**Hand-over after the visit: turning gripper for rented sample cells**

The customer rents benchtop sample-handling cells to test laboratories. Each cell needs an electric two-jaw parallel gripper whose head turns without end, to pick tubes, unscrew and tighten caps, and flip parts. Units come back knocked about and go out again within days, so wear parts must change with hand tools. They want 500 a year.

**Work**
- Payload 1 kg; each jaw grips with 100 N, 140 N peak
- Jaws open by at least 12 mm in all, full stroke within 0.6 s
- Head: 0.8 N m steady, 1.5 N m to break a cap loose, up to 300 rpm, lost motion under 0.5 degrees on reversal
- One jaw survives a 150 N pull away from the unit
- A power cut must not drop an open tube; the head may go limp
- 1,000,000 grips between greasings

**Room**
- Turning envelope at most 75 mm wide and 130 mm high
- At most 220 mm from the jaws' ends to the back of the unit's own wiring
- At most 3 kg

**Fits**
- Cell brackets, on top or either side: four M5 on 20 x 29 mm or on 16 x 16.5 mm, with 4 mm dowels
- A steady strap lower down: two M5 28 mm apart, a 4 mm dowel between
- The customer's fingertips: two M4, 9 mm apart
- 24 V DC, 100 W peak, RS485; the address is set without opening the unit
- Dry indoor air, IP20

**Money**
Our cost must stay under 600 euros a unit, with little paid up front.

**Our means**
We are a small automation maker with machining, sheet metal, printing and an assembly bench. Local suppliers cast, mould, extrude, cut gears, harden, coat, and build motors and circuit boards.

# The design

**What tubes and caps ask**

Two jaws at 100 N and friction 0.2 hold 2 x 100 x 0.2 = 40 N, four times the weight of 1 kg. The hard cases are 140 N at a finger's outer screw, 150 N pulling on one open jaw, and 1.5 N m at a stuck cap.

**1. Both motors stand still, one above the other**

A grip motor on the head would need a slip ring, which costs money and wears. So both motors are fixed, and the grip passes through a hollow spindle.

- Side by side, a 50 mm housing and a 57 mm motor make 107 mm; the limit is 75.
- A hollow turning motor in line adds 76.5 mm and saves 14.5 mm of belt drive. The upper axis grows from 177 to 239 mm; the limit is 220.
- Stacked, the axes lie 54 mm apart.

**2. A 1:1 belt turns the head**

A 42 mm motor with 0.45 N m holding torque fails even through 2:1, where the peak asks 0.75 N m. A 57 mm stepper holds 2 N m, so it needs no reducer. Equal gears at 54 mm centres would be wider than the housing and have backlash.

Two 30-tooth 3GT pulleys take a 198 mm belt, 9 mm wide, whose teeth fill the grooves. It pulls 1.5 / 0.0143 = 105 N at peak. The key sees 1.5 / 0.010 = 150 N, or 18 MPa on the aluminium pulley.

**3. A screw keeps hold when the power fails**

A ball screw or rack would run back. A Tr8 x 2 screw has a 5.2 degree lead angle and locks while friction stays above about 0.09. At an assumed 35% efficiency, 0.22 N m gives 2π x 0.22 x 0.35 / 0.002 = 240 N on the rod. The 336 N peak needs 0.31 N m of the motor's 0.45. The motor is ordered with angular-contact bearings for 500 N of thrust.

The bronze nut has a tongue in the housing's keyway. Two 6801 bearings join it to the push rod, so turning the head does not move the jaws.

**4. Two levers spread the rod's pull**

A 45 degree wedge at friction 0.1 passes 0.9 / 1.1 = 82%, so 120 N becomes 98 N. Bell cranks slide less. Their arms are 14.25 mm to the rod and 15.5 mm to the jaw, and swing 13 degrees each way: 6.6 mm of rod gives 7 mm a jaw. The least force, at mid-stroke, is 120 x 14.25 / 15.5 = 110 N, which leaves 9% for friction.

The 3 mm rod pin presses 168 N on a fork 1.95 mm thick: 0.418 x √(168 x 210,000 / (1.95 x 1.5)) = 1,450 MPa. So the levers are hardened O1 and the pin is a hardened dowel.

**5. The jaws run on balls**

The peak grip tips a jaw with 140 N x 20.1 mm = 2.8 N m. In a plain slide 20 mm long that is 140 N at each end, and at friction 0.1 it eats 28 N. Each jaw instead has two rows of six 2.5 mm balls in gothic grooves. With the balls bunched, an end ball takes 80 N, or 113 N along its 45 degree contact. Rail and jaws are 420 stainless, hardened to 55 HRC and then ground.

**6. The spindle leaves as a cartridge**

Two 20 x 32 x 7 bearings stand 21.5 mm apart, centre to centre. The front plate nips the front one's flange by 0.04 mm; an 80 N wave spring loads the rear one. The housing's bore is 32 mm at the seats and 28 mm behind them, so spindle, bearings, rod and nut go in from the front. The 49.5 mm head leaves the plate's corner screws in reach.

**7. Each driver sits behind its motor**

No wire turns. Four phase wires run to each board, and four link wires carry 24 V and RS485 from the turning driver to the grip driver. Magnetic sensors read the rear shaft ends. Address switches and sockets stand in windows in the lids. Stalled at 3.3 A, the turning chip loses 3.3² x 0.17 + 0.6 = 2.5 W, which puts it 25 K above its studded lid through a 10 K/W pad.

**8. No tooling for 500 a year**

A casting die at an assumed 20,000 euros adds 40 euros a unit in the first year, and the seats still need boring. The housings are milled from 6061. Aluminium also suits the mass limit, since the two motors weigh 1.5 kg.

**Making**

- Housing, case, plate, driver frames and lids: milled 6061, anodised. The housing's bearing seats are bored in one set-up and its keyway is broached.
- Head body: turned and milled 6061.
- Case cover and ball stops: laser-cut sheet.
- Spindle: turned C45, journal ground last.
- Spacers, locknut, swivel carrier and swivel nut: turned free-cutting steel.
- Push rod: turned 303. Lead nut and rod bushes: turned phosphor bronze.
- Pilot ring: turned 6061. Spindle pulley: sawn from toothed bar, bored and broached.
- Rail, jaws and levers: milled, hardened, ground.
- Boards: FR4, from a board supplier.
- Bought: everything else, such as motors, bearings, balls, belt, motor pulley, springs, plugs, dowels and screws.

**Assembly and service**

1. Dowel the housing to the case. Drive four screws up through the underside and plug the holes.
2. Fit the pilot ring and grip motor; reach its screws from the front.
3. Feed in the belt. Push in the cartridge while the lead screw draws in its nut, then screw down the plate.
4. Fit the head, levers and pivots, then the rail with its jaws.
5. Slide the turning motor and its flangeless pulley into the belt. Tension to 70 N a span and close the cover.
6. Fit magnets, frames, boards and lids; plug in the link. Home on the open stop and calibrate grip current.

For a new belt, the turning motor and the plate's screws come out, and the lead screw runs the cartridge forward. A new cartridge goes in the same way, once rail, levers and head are off the old one; the grip current is then calibrated anew. For greasing, the rail comes off with its jaws, which bares its windows and the levers; a plugged port serves the screw.

**Check against the brief**

- Payload: to be tested with the grip; factor 4 if each jaw gives its 100 N.
- Grip, 100 and 140 N: to be tested; it rests on the 9% friction allowance.
- Opening: met, 2 x 7 = 14 mm for 12.
- Stroke time: 0.5 s at 400 rpm, to be tested.
- Turning torque: not shown yet. The motor holds 2 N m, but 3.3 A gives 3.3 x 0.47 = 1.55 N m and the steady 1.75 A gives 0.82, each 3% over before friction. Both currents must be raised by the drive's losses, and the chip's heat reworked, before release. At 1.5 N m a belt set to 50 N a span would lose all tension in its slack span (50 − 105/2). So it is set to 70 N, which leaves 17.5 N but puts 140 N on the motor's shaft, 24.75 mm in front of a bearing whose partner is 66.5 mm behind it. That bearing takes 140 x 91.25 / 66.5 = 192 N; a 608 carries 1,370 N at rest. The motor is ordered for this load, which its maker still has to confirm before release. Tooth jump is to be tested.
- 300 rpm: to be tested; the peak torque is meant for under 200 rpm.
- Lost motion: to be tested.
- 150 N pull: met; at most 28 N a ball, about 2,000 MPa with the preload, where ball bearings are allowed 4,200; 140 N a spindle bearing from tilt and 150 + 80 = 230 N of thrust from pull and spring on the front one, where a 6804 carries 2,320 N at rest; about 100 N on the worst head screw, where even a stainless M3 yields near 2,200 N.
- Power cut: to be tested with greased screws, whose friction may come near 0.09; if one runs back, the lead must be finer. The head has no brake.
- Envelope: met; 67 mm wide and 116 mm high with the rail turning, about 197 mm long over the link wires, for 75, 130 and 220.
- Mass: met by estimate, 2.4 kg for 3.
- Brackets, strap and fingertips: met; M5 on 20 x 29 and 16 x 16.5 mm with 4 mm dowels, on top and both sides; M5 28 mm apart around a 4 mm dowel; M4 9 mm apart.
- 24 V and outside address setting: met. RS485 with its surge protection, and 100 W peak: to be tested.
- Dry indoor air: met; outer metal is anodised, painted, stainless, blackened or zinc-plated.
- IP20: to be tested. The ball guide is open.
- Greasing interval: to be tested.
- Hand-tool service: met with a spare cartridge. Belt, levers, and the rail with its jaws as one set, change with hand tools, but the rod's bushes and pin are pressed in. So the cartridge is stocked as a spare with both fitted, and swapped whole with hand tools; its price is still to be worked out.
- Cost: not costed; parts and assembly must be priced against the 600 euros before release. Steppers without reducers, no slip ring and no dies serve it.

One question to the customer stays open. Full grip exceeds the 80 N spring, so the head settles back by the front bearing's axial play. That play must be measured and the customer asked whether the fingertips may shift by it.

The host's plug fits both of the turning driver's sockets. A single reversed-polarity guard at the lower one would be bypassed from the upper, and a reversed feed could then burn the boards. So each board has its own guard behind its sockets, at the price of one more MOSFET.

design.py (build123d, millimetres) builds the pieces and their assembly, and ends with product, the parts list, where each made piece names the folder of its shop programs. Its other words: bodies: what moves as one, the first standing still; joins: how the copies of a body hold; joints: a tree, each at 0 in the pose drawn; stops: copies that meet at the end of a range; loops: pins that close a linkage; couples: gears, screws, belts and cables; cables: drawn only; order: each copy with the way it comes from, and how far; show: about six seconds of the product at work; stands: false if it is held, hung or bolted down; mounted: what a wall, door or bench holds; along: threaded on before the wire is fixed; in_place: wound, tied or threaded where it sits; yearly: how many are made in a year; spec: the ratings, loads, sizes and flows of such a product; turn: leaves its place by turning; drives: what moves each axis; tools: tool points with their payload. Part 1 of 2:

FILE: design.py
"""Rotary electric parallel gripper: a belt turns the head, a lead screw and two levers move its jaws."""

from math import asin, copysign, cos, degrees, hypot, pi, radians, sin, tan
from types import SimpleNamespace

from build123d import *


# In most pieces Z runs along the shafts toward the drivers. Most stations (_Z) count from the housing's front face.

# ---- Axes
TURN_HEIGHT = 29
CENTRES = 54
HEAD_HEIGHT = TURN_HEIGHT + CENTRES
HEAD_ANGLE = 27
JAW_AT, JAW_SHUT, JAW_STROKE = 14, 13, 7  # finger centre from the axis

# ---- Holes and edges
PITCH = {1.6: 0.35, 2: 0.4, 2.5: 0.45, 3: 0.5, 4: 0.7, 5: 0.8}
CLEAR = {1.6: 1.8, 2.5: 2.7, 3: 3.4}
DRILL_POINT = 140
TAP_RUNOUT = 2  # pitches of drilled hole under a thread
REAM_RUNOUT = 0.6
MOUTH = 0.2
EDGE = 0.3
LEAD_IN = 0.5

# ---- Main housing
HOUSING_W, HOUSING_CORNER, HOUSING_L = 50, 4.5, 59
FLANGE_T = 5.5
FLANGE_Z = HOUSING_L - FLANGE_T
RIB_W, RIB_FILLET = 24.5, 3
SLOPE_Z, SLOPE_ANGLE = 28.3, 35
MOUNT_THREAD, MOUNT_DOWEL, MOUNT_DOWEL_DEPTH = 5, 4, 5
MOUNT_GROUPS = ((15, 20, 29, 7), (41.5, 16, 16.5, 8))  # station, pitch along, pitch across, thread depth
MAIN_BEARING = (20, 32, 7)  # 6804
BEARING_FLANGE_D, BEARING_FLANGE_T, FLANGE_NIP = 35, 1.5, 0.04  # the front one is an F6804, nipped by the front plate
WAVE_SPRING = (26.5, 31.5, 2.5)  # as fitted behind the rear one, which floats
FRONT_BEARING_Z, SPACER_T, PULLEY_W = -BEARING_FLANGE_T, 2, 10.5
PULLEY_Z = FRONT_BEARING_Z + MAIN_BEARING[2] + SPACER_T
REAR_BEARING_Z = PULLEY_Z + PULLEY_W + SPACER_T
LOCKNUT_Z = REAR_BEARING_Z + MAIN_BEARING[2]
SHOULDER_Z = LOCKNUT_Z + WAVE_SPRING[2]
BELT_Z = PULLEY_Z + PULLEY_W / 2
REAR_BORE, RING_D, RING_SEAT_D, RING_COLLAR_T = 28, 30.5, 31, 0.8
WINDOW_W, WINDOW_L, WINDOW_R, WINDOW_DEPTH = 34, 12, 3.2, 23  # belt window; its corners clear the belt as it runs against either rim
BELT_ROOM_D, BELT_ROOM_L, BELT_ROOM_LEAD_IN = 38, 11, 1  # the slack belt lies back in it, between the rims, while the rear bearing passes
GUIDE_W, GUIDE_REACH = 6, 15.6  # keyway for the lead nut's tongue
ACCESS_D, ACCESS_DEPTH = 3.4, 37  # a straight key reaches the grip motor's screws from the front
GREASE_Z, GREASE_PLUG, GREASE_THREAD_DEPTH = 56, (3, 3), 4  # port in the far side, over the lead screw
PLATE_SCREW_PITCH, PLATE_THREAD_DEPTH = 40, 6.5
CASE_SCREWS = [(x, z) for x in (-9, 9) for z in (4, 23.5)]
CASE_DOWELS = [(x, 23.5) for x in (-16, 16)]
CASE_THREAD_DEPTH = 6.5
DOWEL, DOWEL_SLIP, DOWEL_PRESS = (3, 8), 3.03, 2.98
DOWEL_DEPTH = DOWEL[1] / 2

# ---- Transmission case, cover and front plate
CASE_W, CASE_H, CASE_CORNER, CASE_ROUND, CASE_L = 52, 2 * TURN_HEIGHT, 4, 3, 32.5
CASE_FLANGE_Z = CASE_L - FLANGE_T
CASE_FLANGE_R, CASE_FILLET = 2, 1
POCKET_ROOF, POCKET_FLOOR, POCKET_R, POCKET_DEPTH = 20.5, -19.5, 5.5, 28
TENSION = 0.4  # the turning motor slides this far each way
HOLE_PLUG, PLUG_SQUEEZE = (6, 5), 0.3  # closes each hole in the underside through which a case screw goes in
SIDE_HOLE_Y, SIDE_HOLE_Z, SIDE_HOLE_PITCH, SIDE_THREAD_DEPTH = -7, 13.5, 28, 6
TURN_THREAD_DEPTH, LOCK_WASHER = 6.5, (4.1, 7, 1.2)
COVER_T, COVER_TOP, COVER_GAP = 2, 19.5, 0.2
COVER_SCREWS = [(x, y) for x in (-21.5, 21.5) for y in (-23.5, 6.5)]
COVER_HOLE, COVER_SINK, COVER_THREAD_DEPTH = 3.2, 5.6, 7
PLATE_T, PLATE_FILLET, PLATE_LIP_Z = 5.5, 2, -3.6
M3_HEAD_BORE, PLATE_SEAT_Z = 6, -2.3
PLATE_RECESS_D, PLATE_RECESS_Z = BEARING_FLANGE_D + 0.15, FLANGE_NIP - BEARING_FLANGE_T

# ---- Spindle and belt drive
SPINDLE_FACE_Z, SPINDLE_FLANGE_Z, SPINDLE_END_Z = -7.5, -4, 31.2
SPINDLE_FLANGE_D, SPINDLE_SHOULDER_D, SPINDLE_BORE, RUN_GAP = 33, 23, 10, 0.3
SPINDLE_PITCH, SPINDLE_RELIEF_D, SPINDLE_RELIEF_Z, SPINDLE_RELIEF_W = 1, 18.6, 25.2, 2
DISH_D, DISH_FLOOR_D, DISH_Z = 22, 16, -4.5
FIT = 0.03
KEY, KEY_DEPTH = (3, 3, 10), 1.8  # DIN 6885 A
BUSH_L, BUSH_COLLAR_D, BUSH_COLLAR_T, BUSH_SEAT_D, BUSH_SEAT_DEPTH = 9, 12, 1, 12.6, 1.2
BUSH_PRESS = 0.04
SPACER_D, RIM_D, RIM_T, RIM_FLARE = 23.6, 31, 1.3, 0.3
LOCKNUT_D, LOCKNUT_T, NOSE_T, LOCKNUT_SLOT, LOCKNUT_SLOT_R, LOCKNUT_SLOT_DEPTH = 25.5, 4, 0.4, 3, 11.2, 2
BELT_PITCH, BELT_W, BELT_BACK, TOOTH_H, TOOTH_R, TOOTH_FLARE = 3, 9, 1.27, 1.14, 0.85, 15  # 3GT
TEETH, PULLEY_D, GROOVE_EDGE_R = 30, 27.89, 0.25
PITCH_R = TEETH * BELT_PITCH / (2 * pi)
TOOTH_PHASE = HEAD_ANGLE % (360 / TEETH)  # of the motor pulley's teeth to its first set screw
HUB_D, HUB_L, SET_SCREW, SET_SCREW_ANGLES = 18, 8, (4, 5), (0, 90)
SET_SCREW_Z = PULLEY_W + HUB_L / 2

# ---- Head, rail and jaws
HEAD_D, HEAD_FLATS = 49.5, 35
HEAD_BACK_Z, HEAD_STEP_Z, HEAD_FRONT_Z = -6, -8.8, -20.7
HEAD_SCREW_PITCH, HEAD_SEAT_Z, HEAD_DOWEL_Y = (18, 20), -16.3, 13.5
SLOT_L, SLOT_W, SLOT_R, HEAD_BORE = 45, 4.1, 1.6, 9
PIVOT_X, PIVOT_Z, PIVOT_PIN, PIVOT_SCREW, PIVOT_THREAD_DEPTH = 14.25, -12, (4, 18), (5, 5), 10
FLAG_Y, FLAG_PITCH, FLAG_PIN, FLAG_DEPTH = 15.3, 8, 2.5, 3  # spare holes, as for a sensor flag
MARK_Y, MARK_D, MARK_DEPTH = 23, 1.5, 2
RAIL_L, RAIL_W, RAIL_T = 62, 26, 9.5
RAIL_Z = HEAD_FRONT_Z - RAIL_T
TRACK_W, TRACK_DEPTH = 11.4, 5.2
RAIL_SCREW_PITCH, RAIL_HEAD_BORE, RAIL_HEAD_DEPTH, RAIL_THREAD_DEPTH = (37, 20), 4.8, 2.6, 5.7
RAIL_DOWEL_PITCH, RAIL_WINDOW = 19, (13.4, 5)
BALL_D, BALLS, BALL_Y, BALL_DEPTH = 2.5, 6, 5.6, 2.5
RACE_R, CONTACT_ANGLE, PRELOAD = 1.3, 45, 0.002  # gothic arch; each ball is squeezed by PRELOAD at its four contacts
SLIDER_L, SLIDER_W, SLIDER_H, SLIDER_X, SLIDER_PROUD, SLIDER_BEVEL = 20, 11, 7, -1, 2, 0.5
JAW_Z = RAIL_Z - SLIDER_PROUD
FINGER_T, FINGER_W, FINGER_L, FINGER_ROOT_R = 7.5, 10, 20, 0.5
FINGER_THREAD, FINGER_HOLE_END, FINGER_HOLE_PITCH = 4, 5, 9
SOCKET_L, SOCKET_W, SOCKET_R, SOCKET_DEPTH = 5, 6.4, 1.1, 5.2  # takes the lever's tip
BALL_PITCH = SLIDER_L / BALLS  # as loaded; the row has 5 of room between its stops, and rolls 3.5
STOP_T, STOP_H, STOP_R, STOP_SCREW_PITCH, STOP_THREAD_DEPTH = 0.5, 6.6, 0.8, 4.4, 3.1

# ---- Levers, rod and swivel
LEVER_ARM, LEVER_T, LEVER_HUB_D, LEVER_NECK, LEVER_FILLET = 15.5, 4, 7, 3.2, 1.6
LEVER_TIP_D = SOCKET_L - 0.04
FORK_L, FORK_W, FORK_ROOT, FORK_STEP, FORK_GAP = 15.8, 6.4, 13.7, 10, 0.05
FORK_SLOT, HOOK_ON = 3.03, 3.4  # a lever goes down the head's slot HOOK_ON further out, and is then slid onto the rod's pin
ROD_PIN = (3, 8)
SOCKET_X = PIVOT_X - JAW_SHUT - JAW_STROKE / 2
LEVER_ANGLE = degrees(asin((JAW_AT + SOCKET_X - PIVOT_X) / LEVER_ARM))
ROD_PIN_Z = PIVOT_Z - PIVOT_X * tan(radians(LEVER_ANGLE))
ROD_D, ROD_PLAY, ROD_REACH, ROD_NOSE, CLEVIS_DEPTH = 8, 0.04, 46.5, 3.5, 8.3
ROD_Z = ROD_PIN_Z + ROD_REACH
SWIVEL_BEARING = (12, 21, 5)  # 6801
FINE_PITCH, FINE_RELIEF = 0.75, 1.5
ROD_FLANGE_D, ROD_FLANGE_T, ROD_RECESS_D, ROD_WEB = 22, 4.5, 18, 1.5
SWIVEL_L = 2 * SWIVEL_BEARING[2]
CARRIER_D, CARRIER_LIP_D, CARRIER_LIP_T, CARRIER_THREAD_L, CARRIER_RELIEF_D = 25, 18, 1.2, 3.6, 22.3
SWIVEL_NUT_D, SWIVEL_NUT_T, SWIVEL_NUT_SLOT = 16.5, 2.5, (1.5, 0.8)
NUT_SHOULDER_D, NUT_SHOULDER_L, NUT_RELIEF_D = 14.5, 1.7, 10.9
NUT_FLANGE_D, NUT_FLANGE_T, TONGUE_W, TONGUE_REACH = 20, 3, GUIDE_W - 0.1, GUIDE_REACH - RUN_GAP
NUT_L = SWIVEL_NUT_T + SWIVEL_L + NUT_SHOULDER_L + NUT_FLANGE_T
NUT_Z = ROD_Z + ROD_FLANGE_T - SWIVEL_NUT_T
SHAFT_D, LEAD, SHAFT_FLAT, FLAT_L = 8, 2, 3.5, 16  # Tr8x2 on the grip motor

# ---- Motors with their drivers
GRIP = SimpleNamespace(  # NEMA 17: M3 on a 31 square, pilot 22
    w=42.3, corner=4.2, stack_corner=7.8, pitch=31, pilot=22, pilot_t=2, front=8.5, stack=30, rear=9.5, shaft=19,
    rotor=25, yoke=37, pole=4, coil=(14.2, 17.6, 9), bearing=(8, 22, 7), lid=4, lid_seat=2, ways=5, switch_x=-14,
    holes=[(x, y) for x in (-15.5, 15.5) for y in (-15.5, 15.5)], sockets=[(12.5, 0)],
    header=(9.9, 4.8, 7.6), header_wall=0.6, plug=6.85, mated=9.6, pin_row=1.35, phase_y=-9.5,
    chip=(4.9, 3.9, 1.6), chips=[(-4.3, -8), (3.1, -8)], pad=(12, 4, 1.5), pad_at=(-0.6, -8))
TURN = SimpleNamespace(  # NEMA 23: 5 mm holes on a 47.14 square, pilot 38.1
    w=57, arm=38, pitch=47.14, pilot=38.1, pilot_t=1.6, front=12, stack=53, rear=11.5, shaft=21,
    rotor=35, yoke=50, pole=6, coil=(19.4, 23.8, 13.5), bearing=(8, 22, 7), lid=6, ways=6, switch_x=-19,
    holes=[(-25.3, 15.3), (15.3, 25.3), (25.3, -15.3), (-15.3, -25.3)], sockets=[(19.5, -5.8), (19.5, 5.8)],
    header=(12, 2, 7.6), header_wall=0.2, plug=7, mated=9, pin_row=0.1, phase_y=-13.5,
    chip=(14, 6.1, 1.1), chips=[(0, -10)], pad=(12, 6, 2), pad_at=(0, -10))
for motor in (GRIP, TURN):
    motor.length = motor.front + motor.stack + motor.rear
GRIP.lid_holes, TURN.lid_holes = GRIP.holes, [(-x, y) for x, y in TURN.holes]
NOTCH_R, ARM_R, MOTOR_EDGE_R, TURN_HOLE = 4.5, 1.5, 0.8, 5
TIE_HOLE, TIE_POCKET_W, TIE_POCKET_DEPTH = 3.2, 6.6, 3.5
GRIP_TIES = [(-18, 11), (11, 18), (18, -11), (-11, -18)]
AIR_GAP, SHOE_T, SHOE_GAP, POLES, COIL_END, CAP_ROOM = 0.15, 1.2, 2, 8, 3, 3.5
CAP_LIP_T, CAP_LIP_D, CAP_RELIEF, CAP_BOSS_D, SHAFT_SHOULDER_D = 1.5, 18, 0.5, 27, 11
STUB_L, MAGNET, MAGNET_SEAT = 3.7, (6, 2.5), 1
FRAME_L, FRAME_WALL, FRAME_ARM, FRAME_R = 10, 1.55, 24, 2.5
FRAME_FLOOR, GUARD, LEAD_WINDOW = 1, (9, 11, 6), (15, 7.5)
BOARD_W, BOARD_R, BOARD_T, BOARD_PLAY, BOARD_THREAD_DEPTH = 38.6, 4.2, 1.6, 0.3, 5.2
BOARD_Z = FRAME_L - BOARD_T
LID_ROOM, LID_HEAD_BORE, LID_WINDOW_R = 2.7, 6, 1.1
STUD_W, STUD_H, STUD_PITCH, STUD_BEVEL = 2, 3.5, 3.5, 0.4
SWITCH_W, SWITCH_H, SWITCH_PITCH, SWITCH_ENDS = 9.8, 7, 2.54, 2.2
BUS_SOCKET, BUS_PLUG, BUS_PITCH, BUS_FLOOR = (7.4, 9.6, 9.9), (6, 6.8, 14), 3, 2.5  # Micro-Fit 3.0, 2 x 2
LINK_PITCH, LINK_BEND = 1.8, 8
SENSOR = (4.9, 3.9, 1.6)
MOSFET_Y = 8  # each board's polarity guard, on the lid side
PHASE_PITCH, LEAD_Y, LEAD_HOLE, LEAD_BOWS = 2, 15, (11, 4), (-9, -7.6, 7.6, 9)


# ---------------------------------------------------------------- shared features

def turned(*points):
    """A solid of revolution about Z, from (diameter, z) corners."""
    with BuildPart() as part:
        with BuildSketch(Plane.XZ):
            Polygon(*[(d / 2, z) for d, z in points], align=None)
        revolve(axis=Axis.Z)
    return part.part


def ring(bore, outside, length, edge=0.0):
    with BuildPart() as part:
        with BuildSketch():
            Circle(outside / 2)
            if bore:
                Circle(bore / 2, mode=Mode.SUBTRACT)
        extrude(amount=length)
        if edge:
            chamfer(part.edges().filter_by(GeomType.CIRCLE), edge)
    return part.part


def drill_tip(d):
    return d / 2 / tan(radians(DRILL_POINT / 2))


def ream_drill(d):
    return round(d - 0.2, 1)


def drilled(d, depth):
    return turned((0, 0), (d, 0), (d, -depth), (0, -depth - drill_tip(d)))


def blind_hole(d, depth, core, core_depth):
    return turned((0, 0), (d + 2 * MOUTH, 0), (d, -MOUTH), (d, -depth), (core, -depth), (core, -core_depth), (0, -core_depth - drill_tip(core)))


def tapped(d, depth):
    """The room of a tapped hole that goes down from z = 0."""
    return blind_hole(d, depth, d - PITCH[d], depth + TAP_RUNOUT * PITCH[d])


def reamed(d, depth):
    return blind_hole(d, depth, ream_drill(d), depth + REAM_RUNOUT)


def lead_in(length, width, radius, size):
    """The room of the chamfer round a pocket that goes down from z = 0."""
    with BuildPart() as part:
        with BuildSketch():
            RectangleRounded(length + 2 * size, width + 2 * size, radius + size)
        extrude(amount=-size, taper=45)
    return part.part


def side_plane(angle, distance):
    """A side face that looks along angle (0 is +X); its y is the piece's Z."""
    return Plane.YZ.rotated((0, 0, angle)).offset(distance)


def octagon(width, height, corner, radius=0.0):
    with BuildSketch() as sketch:
        Rectangle(width, height)
        chamfer(sketch.vertices(), corner)
        if radius:
            fillet(sketch.vertices(), radius)
    return sketch.sketch


def cross(span, arm, inner_r, outer_r):
    with BuildSketch() as sketch:
        RectangleRounded(span, arm, outer_r)
        RectangleRounded(arm, span, outer_r)
        fillet([v for v in sketch.vertices() if abs(abs(v.X) - abs(v.Y)) < 0.01], inner_r)
    return sketch.sketch


def rim_at(part, z):
    """The outer edges of the flat faces at that station."""
    return [e for f in part.faces().filter_by(Plane.XY) if abs(f.center().Z - z) < 0.001 for e in f.outer_wire().edges()]


# ---------------------------------------------------------------- housings

def mount_holes():
    """Across, station and thread depth of the M5 holes of one mounting face; and its dowel holes."""
    threads = [(s * across / 2, z + t * along / 2, depth) for z, along, across, depth in MOUNT_GROUPS for s in (-1, 1) for t in (-1, 1)]
    return threads, [(s * across / 2, z) for z, _, across, _ in MOUNT_GROUPS for s in (-1, 1)]


def corner_pocket():
    """The room for a motor screw and its key, with a sloping front wall."""
    edge, lean = (HOUSING_W - HOUSING_CORNER) / 2, sin(radians(SLOPE_ANGLE)) * cos(radians(45))
    with BuildPart() as part:
        with BuildSketch(Plane.XY.offset(FLANGE_Z)):
            with Locations((RIB_W / 2, RIB_W / 2)):
                RectangleRounded(RIB_W, RIB_W, RIB_FILLET, align=Align.MIN)
        extrude(amount=-FLANGE_Z)
        split(bisect_by=Plane((edge, edge, SLOPE_Z), z_dir=(lean, lean, cos(radians(SLOPE_ANGLE)))))
    return part.part


def make_main_housing():
    seat, ring_z = MAIN_BEARING[1], HOUSING_L - RING_COLLAR_T
    near, far, lead = BELT_Z - BELT_ROOM_L / 2, BELT_Z + BELT_ROOM_L / 2, BELT_ROOM_LEAD_IN
    threads, dowels = mount_holes()
    underside = side_plane(270, HOUSING_W / 2)
    with BuildPart() as part:
        extrude(octagon(HOUSING_W, HOUSING_W, HOUSING_CORNER), FLANGE_Z)
        extrude(octagon(GRIP.w, GRIP.w, GRIP.corner), HOUSING_L)
        chamfer(rim_at(part, 0) + rim_at(part, HOUSING_L), EDGE)
        with PolarLocations(0, 4):
            add(corner_pocket(), mode=Mode.SUBTRACT)
        # Bearing seats, swivel room, pilot ring seat, belt room and keyway
        add(turned((0, 0), (seat + 2 * LEAD_IN, 0), (seat, LEAD_IN), (seat, SHOULDER_Z), (REAR_BORE, SHOULDER_Z), (REAR_BORE, ring_z),
                   (RING_SEAT_D, ring_z), (RING_SEAT_D, HOUSING_L - EDGE), (RING_SEAT_D + 2 * EDGE, HOUSING_L), (0, HOUSING_L)), mode=Mode.SUBTRACT)
        add(turned((seat, near - lead), (seat + 2 * lead, near), (BELT_ROOM_D, near), (BELT_ROOM_D, far),
                   (seat + 2 * lead, far), (seat, far + lead), (0, far + lead), (0, near - lead)), mode=Mode.SUBTRACT)
        with BuildSketch():
            Rectangle(GUIDE_REACH, GUIDE_W, align=(Align.MIN, Align.CENTER))
        extrude(amount=HOUSING_L, mode=Mode.SUBTRACT)
        with BuildSketch(underside):
            with Locations((0, BELT_Z)):
                RectangleRounded(WINDOW_W, WINDOW_L, WINDOW_R)
        extrude(amount=-WINDOW_DEPTH, mode=Mode.SUBTRACT)
        # Mounting faces: top, near side, and the far side
        with Locations(*[side_plane(angle, HOUSING_W / 2) for angle in (0, 90, 180)]):
            for across, z, depth in threads:
                with Locations((across, z)):
                    add(tapped(MOUNT_THREAD, depth), mode=Mode.SUBTRACT)
            with Locations(*dowels):
                add(reamed(MOUNT_DOWEL, MOUNT_DOWEL_DEPTH), mode=Mode.SUBTRACT)
        with Locations(underside):
            with Locations(*CASE_SCREWS):
                add(tapped(3, CASE_THREAD_DEPTH), mode=Mode.SUBTRACT)
            with Locations(*CASE_DOWELS):
                add(reamed(DOWEL_SLIP, DOWEL_DEPTH + LEAD_IN), mode=Mode.SUBTRACT)
        with Locations(Rot(180, 0, 0)), GridLocations(PLATE_SCREW_PITCH, PLATE_SCREW_PITCH, 2, 2):
            add(tapped(3, PLATE_THREAD_DEPTH), mode=Mode.SUBTRACT)
        with BuildSketch(Plane.XY.offset(FLANGE_Z)):  # NEMA 17 face
            with GridLocations(GRIP.pitch, GRIP.pitch, 2, 2):
                Circle(TIE_HOLE / 2)
        extrude(amount=FLANGE_T, mode=Mode.SUBTRACT)
        with Locations(*GRIP.holes), Locations(Rot(180, 0, 0)):
            add(drilled(ACCESS_D, ACCESS_DEPTH), mode=Mode.SUBTRACT)
        with Locations(side_plane(0, GRIP.w / 2)), Locations((0, GREASE_Z)):
            add(blind_hole(GREASE_PLUG[0], GREASE_THREAD_DEPTH, GREASE_PLUG[0] - PITCH[GREASE_PLUG[0]], GRIP.w / 2 - GUIDE_REACH), mode=Mode.SUBTRACT)
    return part.part


def case_outline():
    with BuildSketch() as sketch:
        add(octagon(CASE_W, CASE_H, CASE_CORNER))
        fillet(sketch.vertices().group_by(Axis.Y)[-1], CASE_ROUND)
    return sketch.sketch


def make_transmission_case():
    top = side_plane(90, CASE_H / 2)
    with BuildPart() as part:
        extrude(case_outline(), CASE_FLANGE_Z)
        with BuildSketch(Plane.XY.offset(CASE_FLANGE_Z)):
            Rectangle(2 * CASE_W, 2 * CASE_H)
        extrude(amount=FLANGE_T)
        fillet(part.faces().filter_by(Plane.XY).sort_by(Axis.Z)[1].inner_wires()[0].edges(), CASE_FILLET)
        with BuildSketch():
            RectangleRounded(TURN.w, CASE_H, CASE_FLANGE_R)
        extrude(amount=CASE_L, mode=Mode.INTERSECT)
        # Pulley pocket, belt window and oblong NEMA 23 pilot seat
        with BuildSketch():
            with Locations((0, (POCKET_ROOF + POCKET_FLOOR) / 2)):
                RectangleRounded(WINDOW_W, POCKET_ROOF - POCKET_FLOOR, POCKET_R)
        extrude(amount=POCKET_DEPTH, mode=Mode.SUBTRACT)
        with BuildSketch(Plane.XY.offset(POCKET_DEPTH)):
            SlotCenterToCenter(2 * TENSION, TURN.pilot + 0.1, rotation=90)
        extrude(amount=CASE_L, mode=Mode.SUBTRACT)
        chamfer(rim_at(part, 0) + part.faces().sort_by(Axis.Z)[-1].edges(), EDGE)
        with BuildSketch(top):
            with Locations((0, BELT_Z)):
                RectangleRounded(WINDOW_W, WINDOW_L, WINDOW_R)
        extrude(amount=POCKET_ROOF - POCKET_R - CASE_H / 2 - 1, mode=Mode.SUBTRACT)
        with BuildSketch(top):
            with Locations(*CASE_SCREWS):
                Circle(CLEAR[3] / 2)
        extrude(amount=-CASE_H / 2, mode=Mode.SUBTRACT)
        with BuildSketch(side_plane(270, CASE_H / 2)):
            with Locations(*CASE_SCREWS):
                Circle(HOLE_PLUG[0] / 2)
        extrude(amount=-CASE_H / 2, mode=Mode.SUBTRACT)
        chamfer([e for w in part.faces().sort_by(Axis.Y)[0].inner_wires() for e in w.edges()], EDGE)
        with Locations(top), Locations(*CASE_DOWELS):
            add(reamed(DOWEL_PRESS, DOWEL_DEPTH), mode=Mode.SUBTRACT)
        for angle, y in ((0, SIDE_HOLE_Y), (180, -SIDE_HOLE_Y)):
            with Locations(side_plane(angle, CASE_W / 2)), Locations((y, SIDE_HOLE_Z)):
                add(reamed(MOUNT_DOWEL, MOUNT_DOWEL_DEPTH), mode=Mode.SUBTRACT)
                with GridLocations(SIDE_HOLE_PITCH, 0, 2, 1):
                    add(tapped(MOUNT_THREAD, SIDE_THREAD_DEPTH), mode=Mode.SUBTRACT)
        with Locations(*COVER_SCREWS), Locations(Rot(180, 0, 0)):
            add(tapped(3, COVER_THREAD_DEPTH), mode=Mode.SUBTRACT)
        with Locations((0, 0, CASE_L)), GridLocations(TURN.pitch, TURN.pitch, 2, 2):
            add(tapped(4, TURN_THREAD_DEPTH), mode=Mode.SUBTRACT)
    return part.part


def plate_outline():
    """The housing's octagon, drawn in at the waist and out again over the top of the case."""
    half, shoulder = HOUSING_W / 2, -HOUSING_W / 2 - CASE_CORNER
    waist = (half - HOUSING_CORNER + CASE_W / 2 - CASE_CORNER) / 2
    right = [(CASE_W / 2, COVER_TOP - CENTRES), (CASE_W / 2, shoulder), (waist, shoulder + CASE_W / 2 - waist),
             (half, HOUSING_CORNER - half), (half, half - HOUSING_CORNER), (half - HOUSING_CORNER, half)]
    with BuildSketch() as sketch:
        Polygon(*right, *[(-x, y) for x, y in reversed(right)], align=None)
        fillet([v for v in sketch.vertices() if abs(abs(v.X) - waist) < 0.01], SLOT_R)
    return sketch.sketch


def make_front_plate():
    seat, gap = PLATE_RECESS_D, SPINDLE_FLANGE_D + 2 * RUN_GAP
    with BuildPart() as part:
        extrude(octagon(HOUSING_W, HOUSING_W, HOUSING_CORNER), -PLATE_T)
        with BuildSketch():
            Rectangle(2 * CASE_W, 2 * CASE_H)
        extrude(amount=-COVER_T)
        fillet(part.faces().filter_by(Plane.XY).sort_by(Axis.Z)[1].inner_wires()[0].edges(), PLATE_FILLET)
        extrude(plate_outline(), -PLATE_T, mode=Mode.INTERSECT)
        chamfer(rim_at(part, 0) + rim_at(part, -PLATE_T), EDGE)
        # The plate clamps the front bearing's flange to the housing; a narrow gap round the spindle shields it
        add(turned((0, 0), (seat + 2 * EDGE, 0), (seat, -EDGE), (seat, PLATE_RECESS_Z), (REAR_BORE, PLATE_RECESS_Z),
                   (REAR_BORE, PLATE_LIP_Z), (gap, PLATE_LIP_Z), (gap, -PLATE_T), (0, -PLATE_T)), mode=Mode.SUBTRACT)
        with Locations(Pos(0, 0, -PLATE_T) * Rot(180, 0, 0)), GridLocations(PLATE_SCREW_PITCH, PLATE_SCREW_PITCH, 2, 2):
            CounterBoreHole(CLEAR[3] / 2, M3_HEAD_BORE / 2, PLATE_T + PLATE_SEAT_Z)
    return part.part


def cover_outline():
    with BuildSketch() as sketch:
        with Locations((0, -CASE_H / 2)):
            Rectangle(CASE_W, CASE_H / 2 + COVER_TOP - COVER_GAP, align=(Align.CENTER, Align.MIN))
        chamfer(sketch.vertices().group_by(Axis.Y)[0], CASE_CORNER)
    return sketch.sketch


def make_case_cover():
    with BuildPart() as part:
        extrude(cover_outline(), COVER_T)
        with Locations(*COVER_SCREWS), Locations(Rot(180, 0, 0)):
            CounterSinkHole(COVER_HOLE / 2, COVER_SINK / 2, counter_sink_angle=90)
    return part.part


def make_pilot_ring():
    """Centres the NEMA 17 pilot in the swivel room"""
    bore, spigot, top = GRIP.pilot + FIT, REAR_BORE - FIT, GRIP.pilot_t
    return turned((bore, 0), (spigot - 2 * EDGE, 0), (spigot, EDGE), (spigot, top - RING_COLLAR_T), (RING_D, top - RING_COLLAR_T),
                  (RING_D, top), (bore + 2 * EDGE, top), (bore, top - EDGE))


# ---------------------------------------------------------------- turning drive

def make_spindle():
    d, flange, thread_z = MAIN_BEARING[0], SPINDLE_FLANGE_D - FIT, SPINDLE_RELIEF_Z + SPINDLE_RELIEF_W
    start = (d - SPINDLE_RELIEF_D) / 2
    with BuildPart() as part:
        add(turned((DISH_D, SPINDLE_FACE_Z), (flange - 2 * EDGE, SPINDLE_FACE_Z), (flange, SPINDLE_FACE_Z + EDGE), (flange, SPINDLE_FLANGE_Z),
                   (SPINDLE_SHOULDER_D, SPINDLE_FLANGE_Z), (SPINDLE_SHOULDER_D, FRONT_BEARING_Z), (d, FRONT_BEARING_Z),
                   (d, SPINDLE_RELIEF_Z), (SPINDLE_RELIEF_D, SPINDLE_RELIEF_Z), (SPINDLE_RELIEF_D, thread_z), (d, thread_z),
                   (d, SPINDLE_END_Z - start), (SPINDLE_RELIEF_D, SPINDLE_END_Z), (BUSH_SEAT_D, SPINDLE_END_Z),
                   (BUSH_SEAT_D, SPINDLE_END_Z - BUSH_SEAT_DEPTH), (SPINDLE_BORE, SPINDLE_END_Z - BUSH_SEAT_DEPTH),
                   (SPINDLE_BORE, DISH_Z + BUSH_SEAT_DEPTH), (BUSH_SEAT_D, DISH_Z + BUSH_SEAT_DEPTH), (BUSH_SEAT_D, DISH_Z), (DISH_FLOOR_D, DISH_Z)))
        with BuildSketch(side_plane(0, d / 2)):
            with Locations((0, BELT_Z)):
                SlotOverall(KEY[2], KEY[0], rotation=90)
        extrude(amount=-KEY_DEPTH, mode=Mode.SUBTRACT)
        with BuildSketch(Plane.XY.offset(SPINDLE_FACE_Z)):
            with GridLocations(*HEAD_SCREW_PITCH, 2, 2):
                Circle(3 / 2)  # M3
            with Locations((0, HEAD_DOWEL_Y)):
                Circle(DOWEL_PRESS / 2)
        extrude(amount=SPINDLE_FLANGE_Z - SPINDLE_FACE_Z, mode=Mode.SUBTRACT)
    return part.part


def make_spacer():
    """Its hub bears on a bearing's inner ring, and its flared rim guides the belt."""
    bore, step = MAIN_BEARING[0] + 0.1, SPACER_T - RIM_T
    return turned((bore, 0), (SPACER_D, 0), (SPACER_D, step), (RIM_D, step), (RIM_D, SPACER_T - RIM_FLARE), (PULLEY_D, SPACER_T), (bore, SPACER_T))


def nosed_nut(thread, nose, outside, thickness):
    """A round nut whose nose bears on a bearing's inner ring only."""
    return turned((thread, 0), (nose, 0), (nose, NOSE_T), (outside, NOSE_T), (outside, thickness), (thread, thickness))


def make_locknut():
    with BuildPart() as part:
        add(nosed_nut(MAIN_BEARING[0], SPINDLE_SHOULDER_D, LOCKNUT_D, LOCKNUT_T))
        with BuildSketch(Plane.XY.offset(LOCKNUT_T)):
            with PolarLocations(LOCKNUT_SLOT_R + LOCKNUT_SLOT, 4):
                SlotOverall(2 * LOCKNUT_SLOT, LOCKNUT_SLOT)
        extrude(amount=-LOCKNUT_SLOT_DEPTH, mode=Mode.SUBTRACT)
    return part.part


def belt_tooth():
    """A 3GT tooth as it lies in a pulley whose axis is the origin. It fills the groove, so the drive has no backlash."""
    centre, flare = PULLEY_D / 2 - TOOTH_H + TOOTH_R, radians(TOOTH_FLARE)
    x, y = centre - TOOTH_R * sin(flare), TOOTH_R * cos(flare)
    root_x, root_y = x + BELT_BACK * cos(flare), y + BELT_BACK * sin(flare)
    with BuildSketch() as sketch:
        with BuildLine():
            ThreePointArc((x, y), (centre - TOOTH_R, 0), (x, -y))
            Polyline((x, -y), (root_x, -root_y), (root_x, root_y), (x, y))
        make_face()
    return sketch.sketch


def pulley_section():
    """Toothed bar, 3GT."""
    with BuildSketch() as sketch:
        Circle(PULLEY_D / 2)
        with PolarLocations(0, TEETH, start_angle=180 / TEETH):
            add(belt_tooth(), mode=Mode.SUBTRACT)
        fillet([v for v in sketch.vertices() if hypot(v.X, v.Y) > PULLEY_D / 2 - 0.01 and abs(v.Y) > 0.01], GROOVE_EDGE_R)
    return sketch.sketch


def keyway_top():
    return MAIN_BEARING[0] / 2 - KEY_DEPTH + KEY[1] + 0.2


def make_spindle_pulley():
    bore = MAIN_BEARING[0] + FIT
    with BuildPart() as part:
        extrude(pulley_section(), PULLEY_W)
        Hole(bore / 2)
        chamfer([e for e in part.edges().filter_by(GeomType.CIRCLE) if abs(e.radius - bore / 2) < 0.01], EDGE)
        with BuildSketch():
            Rectangle(keyway_top(), KEY[0] + FIT, align=(Align.MIN, Align.CENTER))
        extrude(amount=PULLEY_W, mode=Mode.SUBTRACT)
    return part.part


def make_motor_pulley():
    """It has no flanges, so that it slides into the belt; its teeth have a lead-in."""
    end, bore = PULLEY_W + HUB_L, SHAFT_D + FIT
    with BuildPart() as part:
        extrude(Rot(0, 0, TOOTH_PHASE) * pulley_section(), end)
        add(turned((bore + 2 * EDGE, 0), (PULLEY_D - 2 * LEAD_IN, 0), (PULLEY_D + 2 * LEAD_IN, 2 * LEAD_IN), (PULLEY_D + 2 * LEAD_IN, PULLEY_W), (HUB_D, PULLEY_W),
                   (HUB_D, end - EDGE), (HUB_D - 2 * EDGE, end), (bore + 2 * EDGE, end), (bore, end - EDGE), (bore, EDGE)), mode=Mode.INTERSECT)
        with BuildSketch(*[side_plane(angle, 0) for angle in SET_SCREW_ANGLES]):
            with Locations((0, SET_SCREW_Z)):
                Circle(SET_SCREW[0] / 2)
        extrude(amount=HUB_D, mode=Mode.SUBTRACT)
    return part.part


def belt_teeth():
    """The places of the belt's teeth, spaced along its pitch line, with their origins on the line between the pulleys' centres, x pointing outward."""
    wrap, places = pi * PITCH_R, []
    phase = (HEAD_ANGLE * TEETH / 360 + 0.5) % 1
    for k in range(round((wrap + CENTRES) / BELT_PITCH)):
        s = (k + phase) * BELT_PITCH
        place = Pos(0, CENTRES / 2) * Rot(0, 0, degrees(min(s, wrap) / PITCH_R)) * Pos(0, max(s - wrap, 0))
        places += [place, Rot(0, 0, 180) * place]
    return places


def make_belt():
    with BuildPart() as part:
        with BuildSketch():
            SlotCenterToCenter(CENTRES, PULLEY_D + 2 * BELT_BACK, rotation=90)
            SlotCenterToCenter(CENTRES, PULLEY_D, rotation=90, mode=Mode.SUBTRACT)
            with Locations(*belt_teeth()):
                add(belt_tooth())
        extrude(amount=BELT_W / 2, both=True)
    return part.part


# ---------------------------------------------------------------- head

def make_head_body():
    front = Pos(0, 0, HEAD_FRONT_Z) * Rot(180, 0, 0)
    with BuildPart() as part:
        add(turned((HEAD_BORE, HEAD_FRONT_Z), (HEAD_D - 2 * EDGE, HEAD_FRONT_Z), (HEAD_D, HEAD_FRONT_Z + EDGE), (HEAD_D, HEAD_BACK_Z - EDGE),
                   (HEAD_D - 2 * EDGE, HEAD_BACK_Z), (SPINDLE_FLANGE_D + 2 * EDGE, HEAD_BACK_Z), (SPINDLE_FLANGE_D, HEAD_BACK_Z - EDGE),
                   (SPINDLE_FLANGE_D, SPINDLE_FACE_Z), (HEAD_BORE, SPINDLE_FACE_Z)))
        with BuildSketch(Plane.XY.offset(HEAD_STEP_Z)):
            Rectangle(2 * HEAD_D, 2 * HEAD_D)
            Rectangle(2 * HEAD_D, HEAD_FLATS, mode=Mode.SUBTRACT)
        extrude(amount=HEAD_FRONT_Z, mode=Mode.SUBTRACT)
        with BuildSketch():  # lever slot
            RectangleRounded(SLOT_L, SLOT_W, SLOT_R)
        extrude(amount=HEAD_FRONT_Z, mode=Mode.SUBTRACT)
        with Locations(front):
            add(lead_in(SLOT_L, SLOT_W, SLOT_R, LEAD_IN), mode=Mode.SUBTRACT)
        with Locations(Pos(0, 0, HEAD_STEP_Z) * Rot(180, 0, 0)), GridLocations(0, 2 * MARK_Y, 1, 2):
            add(drilled(MARK_D, MARK_DEPTH), mode=Mode.SUBTRACT)
        with Locations(side_plane(90, HEAD_FLATS / 2), side_plane(270, HEAD_FLATS / 2)), Locations((-PIVOT_X, PIVOT_Z), (PIVOT_X, PIVOT_Z)):
            add(tapped(PIVOT_SCREW[0], PIVOT_THREAD_DEPTH), mode=Mode.SUBTRACT)
        with Locations(side_plane(90, 0)), Locations((-PIVOT_X, PIVOT_Z), (PIVOT_X, PIVOT_Z)):
            Cylinder((PIVOT_PIN[0] + FIT) / 2, HEAD_FLATS, mode=Mode.SUBTRACT)
        with Locations(front):
            with GridLocations(*HEAD_SCREW_PITCH, 2, 2):
                CounterBoreHole(CLEAR[3] / 2, M3_HEAD_BORE / 2, HEAD_SEAT_Z - HEAD_FRONT_Z)
            with GridLocations(*RAIL_SCREW_PITCH, 2, 2):
                add(tapped(2.5, RAIL_THREAD_DEPTH), mode=Mode.SUBTRACT)
            with GridLocations(0, RAIL_DOWEL_PITCH, 1, 2):
                add(reamed(DOWEL_PRESS, DOWEL_DEPTH), mode=Mode.SUBTRACT)
            with GridLocations(FLAG_PITCH, 2 * FLAG_Y, 2, 2):
                add(tapped(2, FLAG_DEPTH), mode=Mode.SUBTRACT)
            with GridLocations(0, 2 * FLAG_Y, 1, 2):
                add(reamed(FLAG_PIN, FLAG_DEPTH - 1), mode=Mode.SUBTRACT)
        with Locations((0, HEAD_DOWEL_Y, SPINDLE_FACE_Z)):
            add(reamed(DOWEL_SLIP, DOWEL_DEPTH + 1), mode=Mode.SUBTRACT)
    return part.part


def race_centres(side, way, z):
    """Y and Z of the centres of a groove's two arcs. The groove lies beside the row on that side; its root points along way."""
    offset = RACE_R - BALL_D / 2 + PRELOAD
    return [(side * BALL_Y - way * offset * cos(radians(CONTACT_ANGLE)), z + flank * offset * sin(radians(CONTACT_ANGLE))) for flank in (-1, 1)]


def race(side, way, z):
    """A gothic arch: each ball bears on both its flanks."""
    with BuildSketch(Plane.YZ) as sketch:
        for centre, mode in zip(race_centres(side, way, z), (Mode.ADD, Mode.INTERSECT)):
            with Locations(centre):
                Circle(RACE_R, mode=mode)
    return sketch.sketch


def make_guide_rail():
    with BuildPart() as part:
        Box(RAIL_L, RAIL_W, RAIL_T, align=(Align.CENTER, Align.CENTER, Align.MIN))
        chamfer(part.edges().filter_by(Axis.Z), LEAD_IN)
        chamfer(rim_at(part, 0) + rim_at(part, RAIL_T), MOUTH)
        Box(RAIL_L, TRACK_W, 2 * TRACK_DEPTH, mode=Mode.SUBTRACT)
        for side in (-1, 1):
            extrude(race(side, side, BALL_DEPTH), RAIL_L, both=True, mode=Mode.SUBTRACT)
        with BuildSketch():
            with GridLocations(2 * PIVOT_X, 0, 2, 1):
                RectangleRounded(*RAIL_WINDOW, SLOT_R)
        extrude(amount=RAIL_T, mode=Mode.SUBTRACT)
        with Locations(Rot(180, 0, 0)), GridLocations(*RAIL_SCREW_PITCH, 2, 2):
            CounterBoreHole(CLEAR[2.5] / 2, RAIL_HEAD_BORE / 2, RAIL_HEAD_DEPTH)
        with Locations((0, 0, RAIL_T)), GridLocations(0, RAIL_DOWEL_PITCH, 1, 2):
            add(reamed(DOWEL_SLIP, DOWEL_DEPTH + LEAD_IN), mode=Mode.SUBTRACT)
    return part.part


def finger_holes():
    return [FINGER_HOLE_END - FINGER_L + k * FINGER_HOLE_PITCH for k in (0, 1)]


def finger_foot():
    """The finger's outline, widened by the fillets at its root."""
    return octagon(FINGER_T + 2 * FINGER_ROOT_R, FINGER_W, EDGE + FINGER_ROOT_R)


def make_jaw():
    """The origin is the middle of the finger's root; +X points outward along the rail."""
    with BuildPart() as part:
        extrude(finger_foot(), -FINGER_L)
        with BuildSketch(Plane.XZ):
            with GridLocations(2 * FINGER_T, 0, 2, 1):
                RectangleRounded(FINGER_T, 2 * FINGER_L, FINGER_ROOT_R, align=(Align.CENTER, Align.MAX))
        extrude(amount=FINGER_W, both=True, mode=Mode.SUBTRACT)
        chamfer(rim_at(part, -FINGER_L), MOUTH)
        with BuildSketch(Plane.YZ.offset(SLIDER_X)) as section:
            Rectangle(SLIDER_W, SLIDER_H, align=(Align.CENTER, Align.MIN))
            chamfer(section.vertices().group_by(Axis.Y)[0], SLIDER_BEVEL)
        extrude(amount=SLIDER_L / 2, both=True)
        for side in (-1, 1):
            extrude(race(side, -side, SLIDER_PROUD + BALL_DEPTH), SLIDER_L, both=True, mode=Mode.SUBTRACT)
        with BuildSketch(Plane.XY.offset(SLIDER_H)):
            with Locations((SOCKET_X, 0)):
                RectangleRounded(SOCKET_L, SOCKET_W, SOCKET_R)
        extrude(amount=-SOCKET_DEPTH, mode=Mode.SUBTRACT)
        with Locations((SOCKET_X, 0, SLIDER_H)):
            add(lead_in(SOCKET_L, SOCKET_W, SOCKET_R, LEAD_IN), mode=Mode.SUBTRACT)
        with Locations(side_plane(0, FINGER_T / 2), side_plane(180, FINGER_T / 2)), Locations(*[(0, z) for z in finger_holes()]):
            CounterSinkHole(FINGER_THREAD / 2, FINGER_THREAD / 2 + MOUTH, FINGER_T, 90)
        with Locations(side_plane(0, SLIDER_L / 2 + SLIDER_X), side_plane(180, SLIDER_L / 2 - SLIDER_X)), Locations((0, SLIDER_H / 2)):
            with GridLocations(STOP_SCREW_PITCH, 0, 2, 1):
                add(tapped(1.6, STOP_THREAD_DEPTH), mode=Mode.SUBTRACT)
    return part.part


def make_ball_stop():
    with BuildPart() as part:
        with BuildSketch():
            RectangleRounded(SLIDER_W - MOUTH, STOP_H, STOP_R)
            with GridLocations(STOP_SCREW_PITCH, 0, 2, 1):
                Circle(CLEAR[1.6] / 2, mode=Mode.SUBTRACT)
        extrude(amount=STOP_T)
    return part.part


# ---------------------------------------------------------------- grip drive

def lever_outline():
    with BuildSketch() as sketch:
        Circle(LEVER_HUB_D / 2)
        Rectangle(FORK_L, FORK_W, align=(Align.MAX, Align.CENTER))
        Polygon((-FORK_W / 2, 0), (-LEVER_NECK / 2, LEVER_NECK / 2 - LEVER_ARM), (LEVER_NECK / 2, LEVER_NECK / 2 - LEVER_ARM), (FORK_W / 2, 0), align=None)
        with Locations((0, -LEVER_ARM)):
            Circle(LEVER_TIP_D / 2)
        fillet([v for v in sketch.vertices() if -LEVER_ARM + 1 < v.Y < -FORK_W / 2 + 0.1 and v.X > -FORK_W], LEVER_FILLET)
        fillet(sketch.vertices().group_by(Axis.X)[0], 1)
        with Locations((-FORK_L, 0)):
            SlotCenterToCenter(2 * (FORK_L - FORK_ROOT), FORK_SLOT, mode=Mode.SUBTRACT)
        chamfer([v for v in sketch.vertices().group_by(Axis.X)[0] if abs(v.Y) < FORK_SLOT / 2 + 0.01], EDGE)
    return sketch.sketch


def make_lever():
    """A bell crank; the forks of the two levers are halved so that they share the rod's pin."""
    with BuildPart() as part:
        extrude(lever_outline(), LEVER_T / 2, both=True)
        with Locations((-FORK_STEP, 0, -FORK_GAP)):
            Box(FORK_L, 2 * FORK_W, LEVER_T, align=(Align.MAX, Align.CENTER, Align.MIN), mode=Mode.SUBTRACT)
        Hole((PIVOT_PIN[0] + FIT) / 2)
        chamfer([e for e in part.edges().filter_by(GeomType.CIRCLE) if e.is_closed], EDGE)
    return part.part


def make_push_rod():
    d, tip = ROD_D - ROD_PLAY, -ROD_REACH - ROD_NOSE
    with BuildPart() as part:
        add(turned((0, tip), (d - 2 * LEAD_IN, tip), (d, tip + LEAD_IN), (d, 0), (ROD_FLANGE_D - 2 * LEAD_IN, 0), (ROD_FLANGE_D, LEAD_IN),
                   (ROD_FLANGE_D, ROD_FLANGE_T - LEAD_IN), (ROD_FLANGE_D - 2 * LEAD_IN, ROD_FLANGE_T),
                   (ROD_RECESS_D, ROD_FLANGE_T), (ROD_RECESS_D, ROD_WEB), (0, ROD_WEB)))
        with Locations((0, 0, tip)):
            Box(ROD_D, SLOT_W, 2 * CLEVIS_DEPTH, mode=Mode.SUBTRACT)
            with Locations(Rot(180, 0, 0)):
                add(lead_in(2 * ROD_D, SLOT_W, SLOT_R, LEAD_IN), mode=Mode.SUBTRACT)
        with Locations(side_plane(90, 0)), Locations((0, -ROD_REACH)):
            Cylinder(DOWEL_PRESS / 2, ROD_D, mode=Mode.SUBTRACT)
    return part.part


def make_rod_bush():
    """Its bore closes to the rod's size as it is pressed in."""
    seat, bore = SPINDLE_BORE + BUSH_PRESS, ROD_D + BUSH_PRESS
    return turned((bore + 2 * EDGE, 0), (BUSH_COLLAR_D, 0), (BUSH_COLLAR_D, BUSH_COLLAR_T), (seat, BUSH_COLLAR_T), (seat, BUSH_L - LEAD_IN),
                  (seat - 2 * MOUTH, BUSH_L), (bore + 2 * EDGE, BUSH_L), (bore, BUSH_L - EDGE), (bore, EDGE))


def make_swivel_carrier():
    """The rod's flange screws into it and clamps the outer rings against its lip."""
    seat, lip_z, relief_z = SWIVEL_BEARING[1], ROD_FLANGE_T + SWIVEL_L, CARRIER_THREAD_L + FINE_RELIEF
    return turned((ROD_FLANGE_D, 0), (CARRIER_D - 2 * EDGE, 0), (CARRIER_D, EDGE), (CARRIER_D, lip_z + CARRIER_LIP_T),
                  (CARRIER_LIP_D, lip_z + CARRIER_LIP_T), (CARRIER_LIP_D, lip_z), (seat, lip_z), (seat, relief_z),
                  (CARRIER_RELIEF_D, relief_z), (CARRIER_RELIEF_D, CARRIER_THREAD_L), (ROD_FLANGE_D, CARRIER_THREAD_L))


def nut_flange_outline():
    with BuildSketch() as sketch:
        Circle(NUT_FLANGE_D / 2)
        RectangleRounded(TONGUE_REACH, TONGUE_W, EDGE, align=(Align.MIN, Align.CENTER))
        fillet([v for v in sketch.vertices() if 1 < v.X < NUT_FLANGE_D / 2], WINDOW_R)
    return sketch.sketch


def make_lead_nut():
    """Tr8x2 inside; it carries the swivel's inner rings, and its tongue runs in the housing's keyway."""
    d, relief_z, shoulder_z = SWIVEL_BEARING[0], SWIVEL_NUT_T + FINE_RELIEF, SWIVEL_NUT_T + SWIVEL_L
    with BuildPart() as part:
        add(turned((0, 0), (d - 2 * LEAD_IN, 0), (d, LEAD_IN), (d, SWIVEL_NUT_T), (NUT_RELIEF_D, SWIVEL_NUT_T), (NUT_RELIEF_D, relief_z),
                   (d, relief_z), (d, shoulder_z), (NUT_SHOULDER_D, shoulder_z), (NUT_SHOULDER_D, NUT_L), (0, NUT_L)))
        extrude(Plane.XY.offset(NUT_L) * nut_flange_outline(), -NUT_FLANGE_T)
        Hole(SHAFT_D / 2)
    return part.part


def make_swivel_nut():
    with BuildPart() as part:
        add(nosed_nut(SWIVEL_BEARING[0], NUT_SHOULDER_D, SWIVEL_NUT_D, SWIVEL_NUT_T))
        with Locations((0, 0, SWIVEL_NUT_T)):
            Box(2 * SWIVEL_NUT_D, SWIVEL_NUT_SLOT[0], 2 * SWIVEL_NUT_SLOT[1], mode=Mode.SUBTRACT)
    return part.part

# ---------------------------------------------------------------- motors

def motor_outline(m):
    return octagon(m.w, m.w, m.corner, MOTOR_EDGE_R) if m is GRIP else cross(m.w, m.arm, NOTCH_R, ARM_R)


def cap_room(m, length):
    """Room for the coils' ends, and the bearing's seat, whose lip takes the outer ring. The cap's outer face is at z = 0."""
    seat, floor, boss = m.bearing[1], length - CAP_ROOM, length - 1
    return turned((0, -m.pilot_t), (SHAFT_D + 1, -m.pilot_t), (SHAFT_D + 1, CAP_LIP_T - CAP_RELIEF), (CAP_LIP_D, CAP_LIP_T - CAP_RELIEF), (CAP_LIP_D, CAP_LIP_T),
                  (seat, CAP_LIP_T), (seat, boss), (CAP_BOSS_D, boss), (CAP_BOSS_D, floor), (m.yoke, floor), (m.yoke, length), (0, length))


def make_front_cap(m):
    with BuildPart() as part:
        extrude(motor_outline(m), m.front)
        if m is TURN:
            with BuildSketch():
                RectangleRounded(m.w, m.w, CASE_FLANGE_R)
                with GridLocations(m.pitch, m.pitch, 2, 2):
                    Circle(TURN_HOLE / 2, mode=Mode.SUBTRACT)
            extrude(amount=FLANGE_T)
        chamfer(rim_at(part, 0) + rim_at(part, m.front), MOUTH)
        with BuildSketch():
            Circle(m.pilot / 2)
        extrude(amount=-m.pilot_t)
        add(cap_room(m, m.front), mode=Mode.SUBTRACT)
        with Locations(*m.holes):
            Hole((TIE_HOLE if m is TURN else 3) / 2)
        if m is GRIP:
            with Locations(*GRIP_TIES):
                Hole(2.5 / 2)
        else:  # the tie screws' pockets open to the sides
            with BuildSketch():
                with PolarLocations(0, 4), Locations((m.holes[0][0] - TIE_POCKET_W / 2, m.holes[0][1])):
                    SlotCenterToCenter(TIE_POCKET_W, TIE_POCKET_W)
            extrude(amount=TIE_POCKET_DEPTH, mode=Mode.SUBTRACT)
    return part.part


def make_stator(m):
    bore = m.rotor / 2 + AIR_GAP
    with BuildPart() as part:
        with BuildSketch():
            add(octagon(m.w, m.w, m.stack_corner, FRAME_R) if m is GRIP else motor_outline(m))
            Circle(m.yoke / 2, mode=Mode.SUBTRACT)
            Circle(bore + SHOE_T)
            with PolarLocations(m.yoke / 4, POLES):
                Rectangle(m.yoke / 2 + 1, m.pole)
            Circle(bore, mode=Mode.SUBTRACT)
            with PolarLocations(bore, POLES, start_angle=180 / POLES):
                Rectangle(3 * SHOE_T, SHOE_GAP, mode=Mode.SUBTRACT)
            with Locations(*(GRIP_TIES if m is GRIP else m.holes)):
                Circle(TIE_HOLE / 2, mode=Mode.SUBTRACT)
        extrude(amount=m.stack)
    return part.part


def make_winding(m):
    """Eight coils, and the ring of wire that links them at the rear."""
    inner, outer, width = m.coil
    with BuildPart() as part:
        with BuildSketch(*[side_plane(k * 360 / POLES, inner) for k in range(POLES)]):
            with Locations((0, m.stack / 2)):
                RectangleRounded(width, m.stack + 2 * COIL_END, COIL_END)
                Rectangle(m.pole, m.stack, mode=Mode.SUBTRACT)
        extrude(amount=outer - inner)
        with Locations((0, 0, m.stack + 1)):
            add(ring(2 * outer - 3, 2 * outer - 1, 1))
    return part.part


def rear_threads(m):
    return m.lid_holes if m is GRIP else m.holes + m.lid_holes


def make_rear_cap(m):
    with BuildPart() as part:
        extrude(motor_outline(m), m.rear)
        chamfer(rim_at(part, 0), MOUTH)
        chamfer(rim_at(part, m.rear), LEAD_IN)
        with Locations(Pos(0, 0, m.rear) * Rot(180, 0, 0)):
            add(cap_room(m, m.rear), mode=Mode.SUBTRACT)
        with BuildSketch():
            with Locations((0, LEAD_Y)):
                SlotOverall(*LEAD_HOLE)
            with Locations(*rear_threads(m)):
                Circle(3 / 2)  # M3
        extrude(amount=m.rear, mode=Mode.SUBTRACT)
        if m is GRIP:
            with Locations((0, 0, m.rear)), Locations(*GRIP_TIES):
                CounterBoreHole(CLEAR[2.5] / 2, RAIL_HEAD_BORE / 2, TIE_POCKET_DEPTH)
    return part.part


def make_rotor(m):
    """Shaft with a shoulder against each bearing, two pole cups with the magnet between them, and a seat for the encoder's magnet."""
    start, middle, stop, end, seat = m.front + 1, m.front + m.stack / 2, m.front + m.stack - 1, m.length + STUB_L, MAGNET[0] + 2 * FIT
    front, rear = m.bearing_z[0] + m.bearing[2], m.bearing_z[1]
    with BuildPart() as part:
        add(turned((0, -m.shaft), (SHAFT_D - 2 * LEAD_IN, -m.shaft), (SHAFT_D, LEAD_IN - m.shaft), (SHAFT_D, front),
                   (SHAFT_SHOULDER_D, front), (SHAFT_SHOULDER_D, start), (m.rotor, start),
                   (m.rotor, middle - 1), (m.rotor - 3, middle - 1), (m.rotor - 3, middle + 1), (m.rotor, middle + 1), (m.rotor, stop),
                   (SHAFT_SHOULDER_D, stop), (SHAFT_SHOULDER_D, rear), (SHAFT_D, rear), (SHAFT_D, end),
                   (seat, end), (seat, end - MAGNET_SEAT), (0, end - MAGNET_SEAT)))
        if m is TURN:
            with Locations(side_plane(0, SHAFT_FLAT), side_plane(90, SHAFT_FLAT)), Locations((0, -m.shaft)):
                Box(SHAFT_D, FLAT_L, 1, align=(Align.CENTER, Align.MIN, Align.MIN), mode=Mode.SUBTRACT)
    return part.part


# ---------------------------------------------------------------- drivers

def driver_room(m):
    return cross(m.w - 2 * FRAME_WALL, FRAME_ARM, FRAME_R, FRAME_R)


def board_seat():
    with BuildSketch() as sketch:
        RectangleRounded(BOARD_W + 2 * BOARD_PLAY, BOARD_W + 2 * BOARD_PLAY, BOARD_R + BOARD_PLAY)
    return sketch.sketch


def driver_frame(m):
    with BuildPart() as part:
        extrude(motor_outline(m), FRAME_L)
        chamfer(rim_at(part, 0) + rim_at(part, FRAME_L), MOUTH)
        extrude(Plane.XY.offset(FRAME_FLOOR) * driver_room(m), FRAME_L, mode=Mode.SUBTRACT)
        add(ring(*GUARD))  # keeps the leads off the shaft
        with BuildSketch():
            Circle(GUARD[0] / 2)
            with Locations((0, LEAD_Y)):
                RectangleRounded(*LEAD_WINDOW, FRAME_R)
        extrude(amount=FRAME_FLOOR, mode=Mode.SUBTRACT)
        extrude(Plane.XY.offset(BOARD_Z) * board_seat(), BOARD_T, mode=Mode.SUBTRACT)
        with Locations(*m.lid_holes):
            Hole(TIE_HOLE / 2)
        if m is TURN:
            with Locations((0, 0, BOARD_Z)), Locations(*GRIP.holes):
                add(tapped(3, BOARD_THREAD_DEPTH), mode=Mode.SUBTRACT)
    return part.part


def switch_length(m):
    return m.ways * SWITCH_PITCH + SWITCH_ENDS


def lid_windows(m):
    """Centre x, width and height of the windows for the address switch and for the bus sockets with their latches."""
    (x, low), (_, high) = m.sockets[0], m.sockets[-1]
    return [(m.switch_x, SWITCH_W + 1.2, switch_length(m) + 0.6), (x + 1, BUS_SOCKET[0] + 3.4, high - low + BUS_SOCKET[1] + 1)]


def stud_grid(m):
    count = int(m.w // STUD_PITCH)
    return [(k - (count - 1) / 2) * STUD_PITCH for k in range(count)]


def studs(m):
    """The cooling studs stand wherever a corner or screw leaves room, but not in a window or between it and the lid's edge."""
    corner = FRAME_ARM / 2 + 1 if m is GRIP else m.arm / 2 + 1
    return [(x, y) for y in stud_grid(m) for x in stud_grid(m)
            if min(abs(x), abs(y)) < corner and (min(abs(x), abs(y)) < corner - STUD_W or max(abs(x), abs(y)) < m.w / 2 - NOTCH_R or m is GRIP)
            and all(hypot(x - u, y - v) > LID_HEAD_BORE / 2 + 0.75 * STUD_W for u, v in m.lid_holes)
            and all((u - x) * copysign(1, u) > (w + STUD_W) / 2 - 0.01 or abs(y) > (h + STUD_W) / 2 - 0.01 for u, w, h in lid_windows(m))]


def stud():
    with BuildPart() as part:
        Box(STUD_W, STUD_W, STUD_H, align=(Align.CENTER, Align.CENTER, Align.MIN))
        chamfer(rim_at(part, STUD_H), STUD_BEVEL)
    return part.part


def driver_lid(m):
    with BuildPart() as part:
        extrude(motor_outline(m), m.lid)
        chamfer(rim_at(part, 0), MOUTH)
        extrude(driver_room(m), LID_ROOM, mode=Mode.SUBTRACT)
        if m is TURN:
            extrude(board_seat(), LID_ROOM, mode=Mode.SUBTRACT)
        with BuildSketch():
            for x, width, height in lid_windows(m):
                with Locations((x, 0)):
                    RectangleRounded(width, height, LID_WINDOW_R)
        extrude(amount=m.lid, mode=Mode.SUBTRACT)
        with Locations((0, 0, m.lid)):
            with Locations(*m.lid_holes):
                CounterBoreHole(TIE_HOLE / 2, LID_HEAD_BORE / 2, m.lid - m.lid_seat) if m is GRIP else Hole(TIE_HOLE / 2)
            with Locations(*studs(m)):
                add(stud())
        extrude(motor_outline(m), m.lid + STUD_H, mode=Mode.INTERSECT)
    return part.part


def board_outline(m):
    with BuildSketch() as sketch:
        RectangleRounded(BOARD_W, BOARD_W, BOARD_R)
        if m is TURN:
            span, arm = m.w - 2 * (FRAME_WALL + BOARD_PLAY), FRAME_ARM - 2 * BOARD_PLAY
            RectangleRounded(span, arm, FRAME_R)
            RectangleRounded(arm, span, FRAME_R)
            fillet([v for v in sketch.vertices() if abs(abs(v.X) + abs(v.Y) - (BOARD_W + arm) / 2) < 0.01], 0.8)
    return sketch.sketch


def driver_board(m):
    with BuildPart() as part:
        extrude(board_outline(m), BOARD_T)
        with Locations(*GRIP.holes):
            Hole(TIE_HOLE / 2)
    return part.part


def make_grip_driver_frame():
    return driver_frame(GRIP)


def make_turn_driver_frame():
    return driver_frame(TURN)
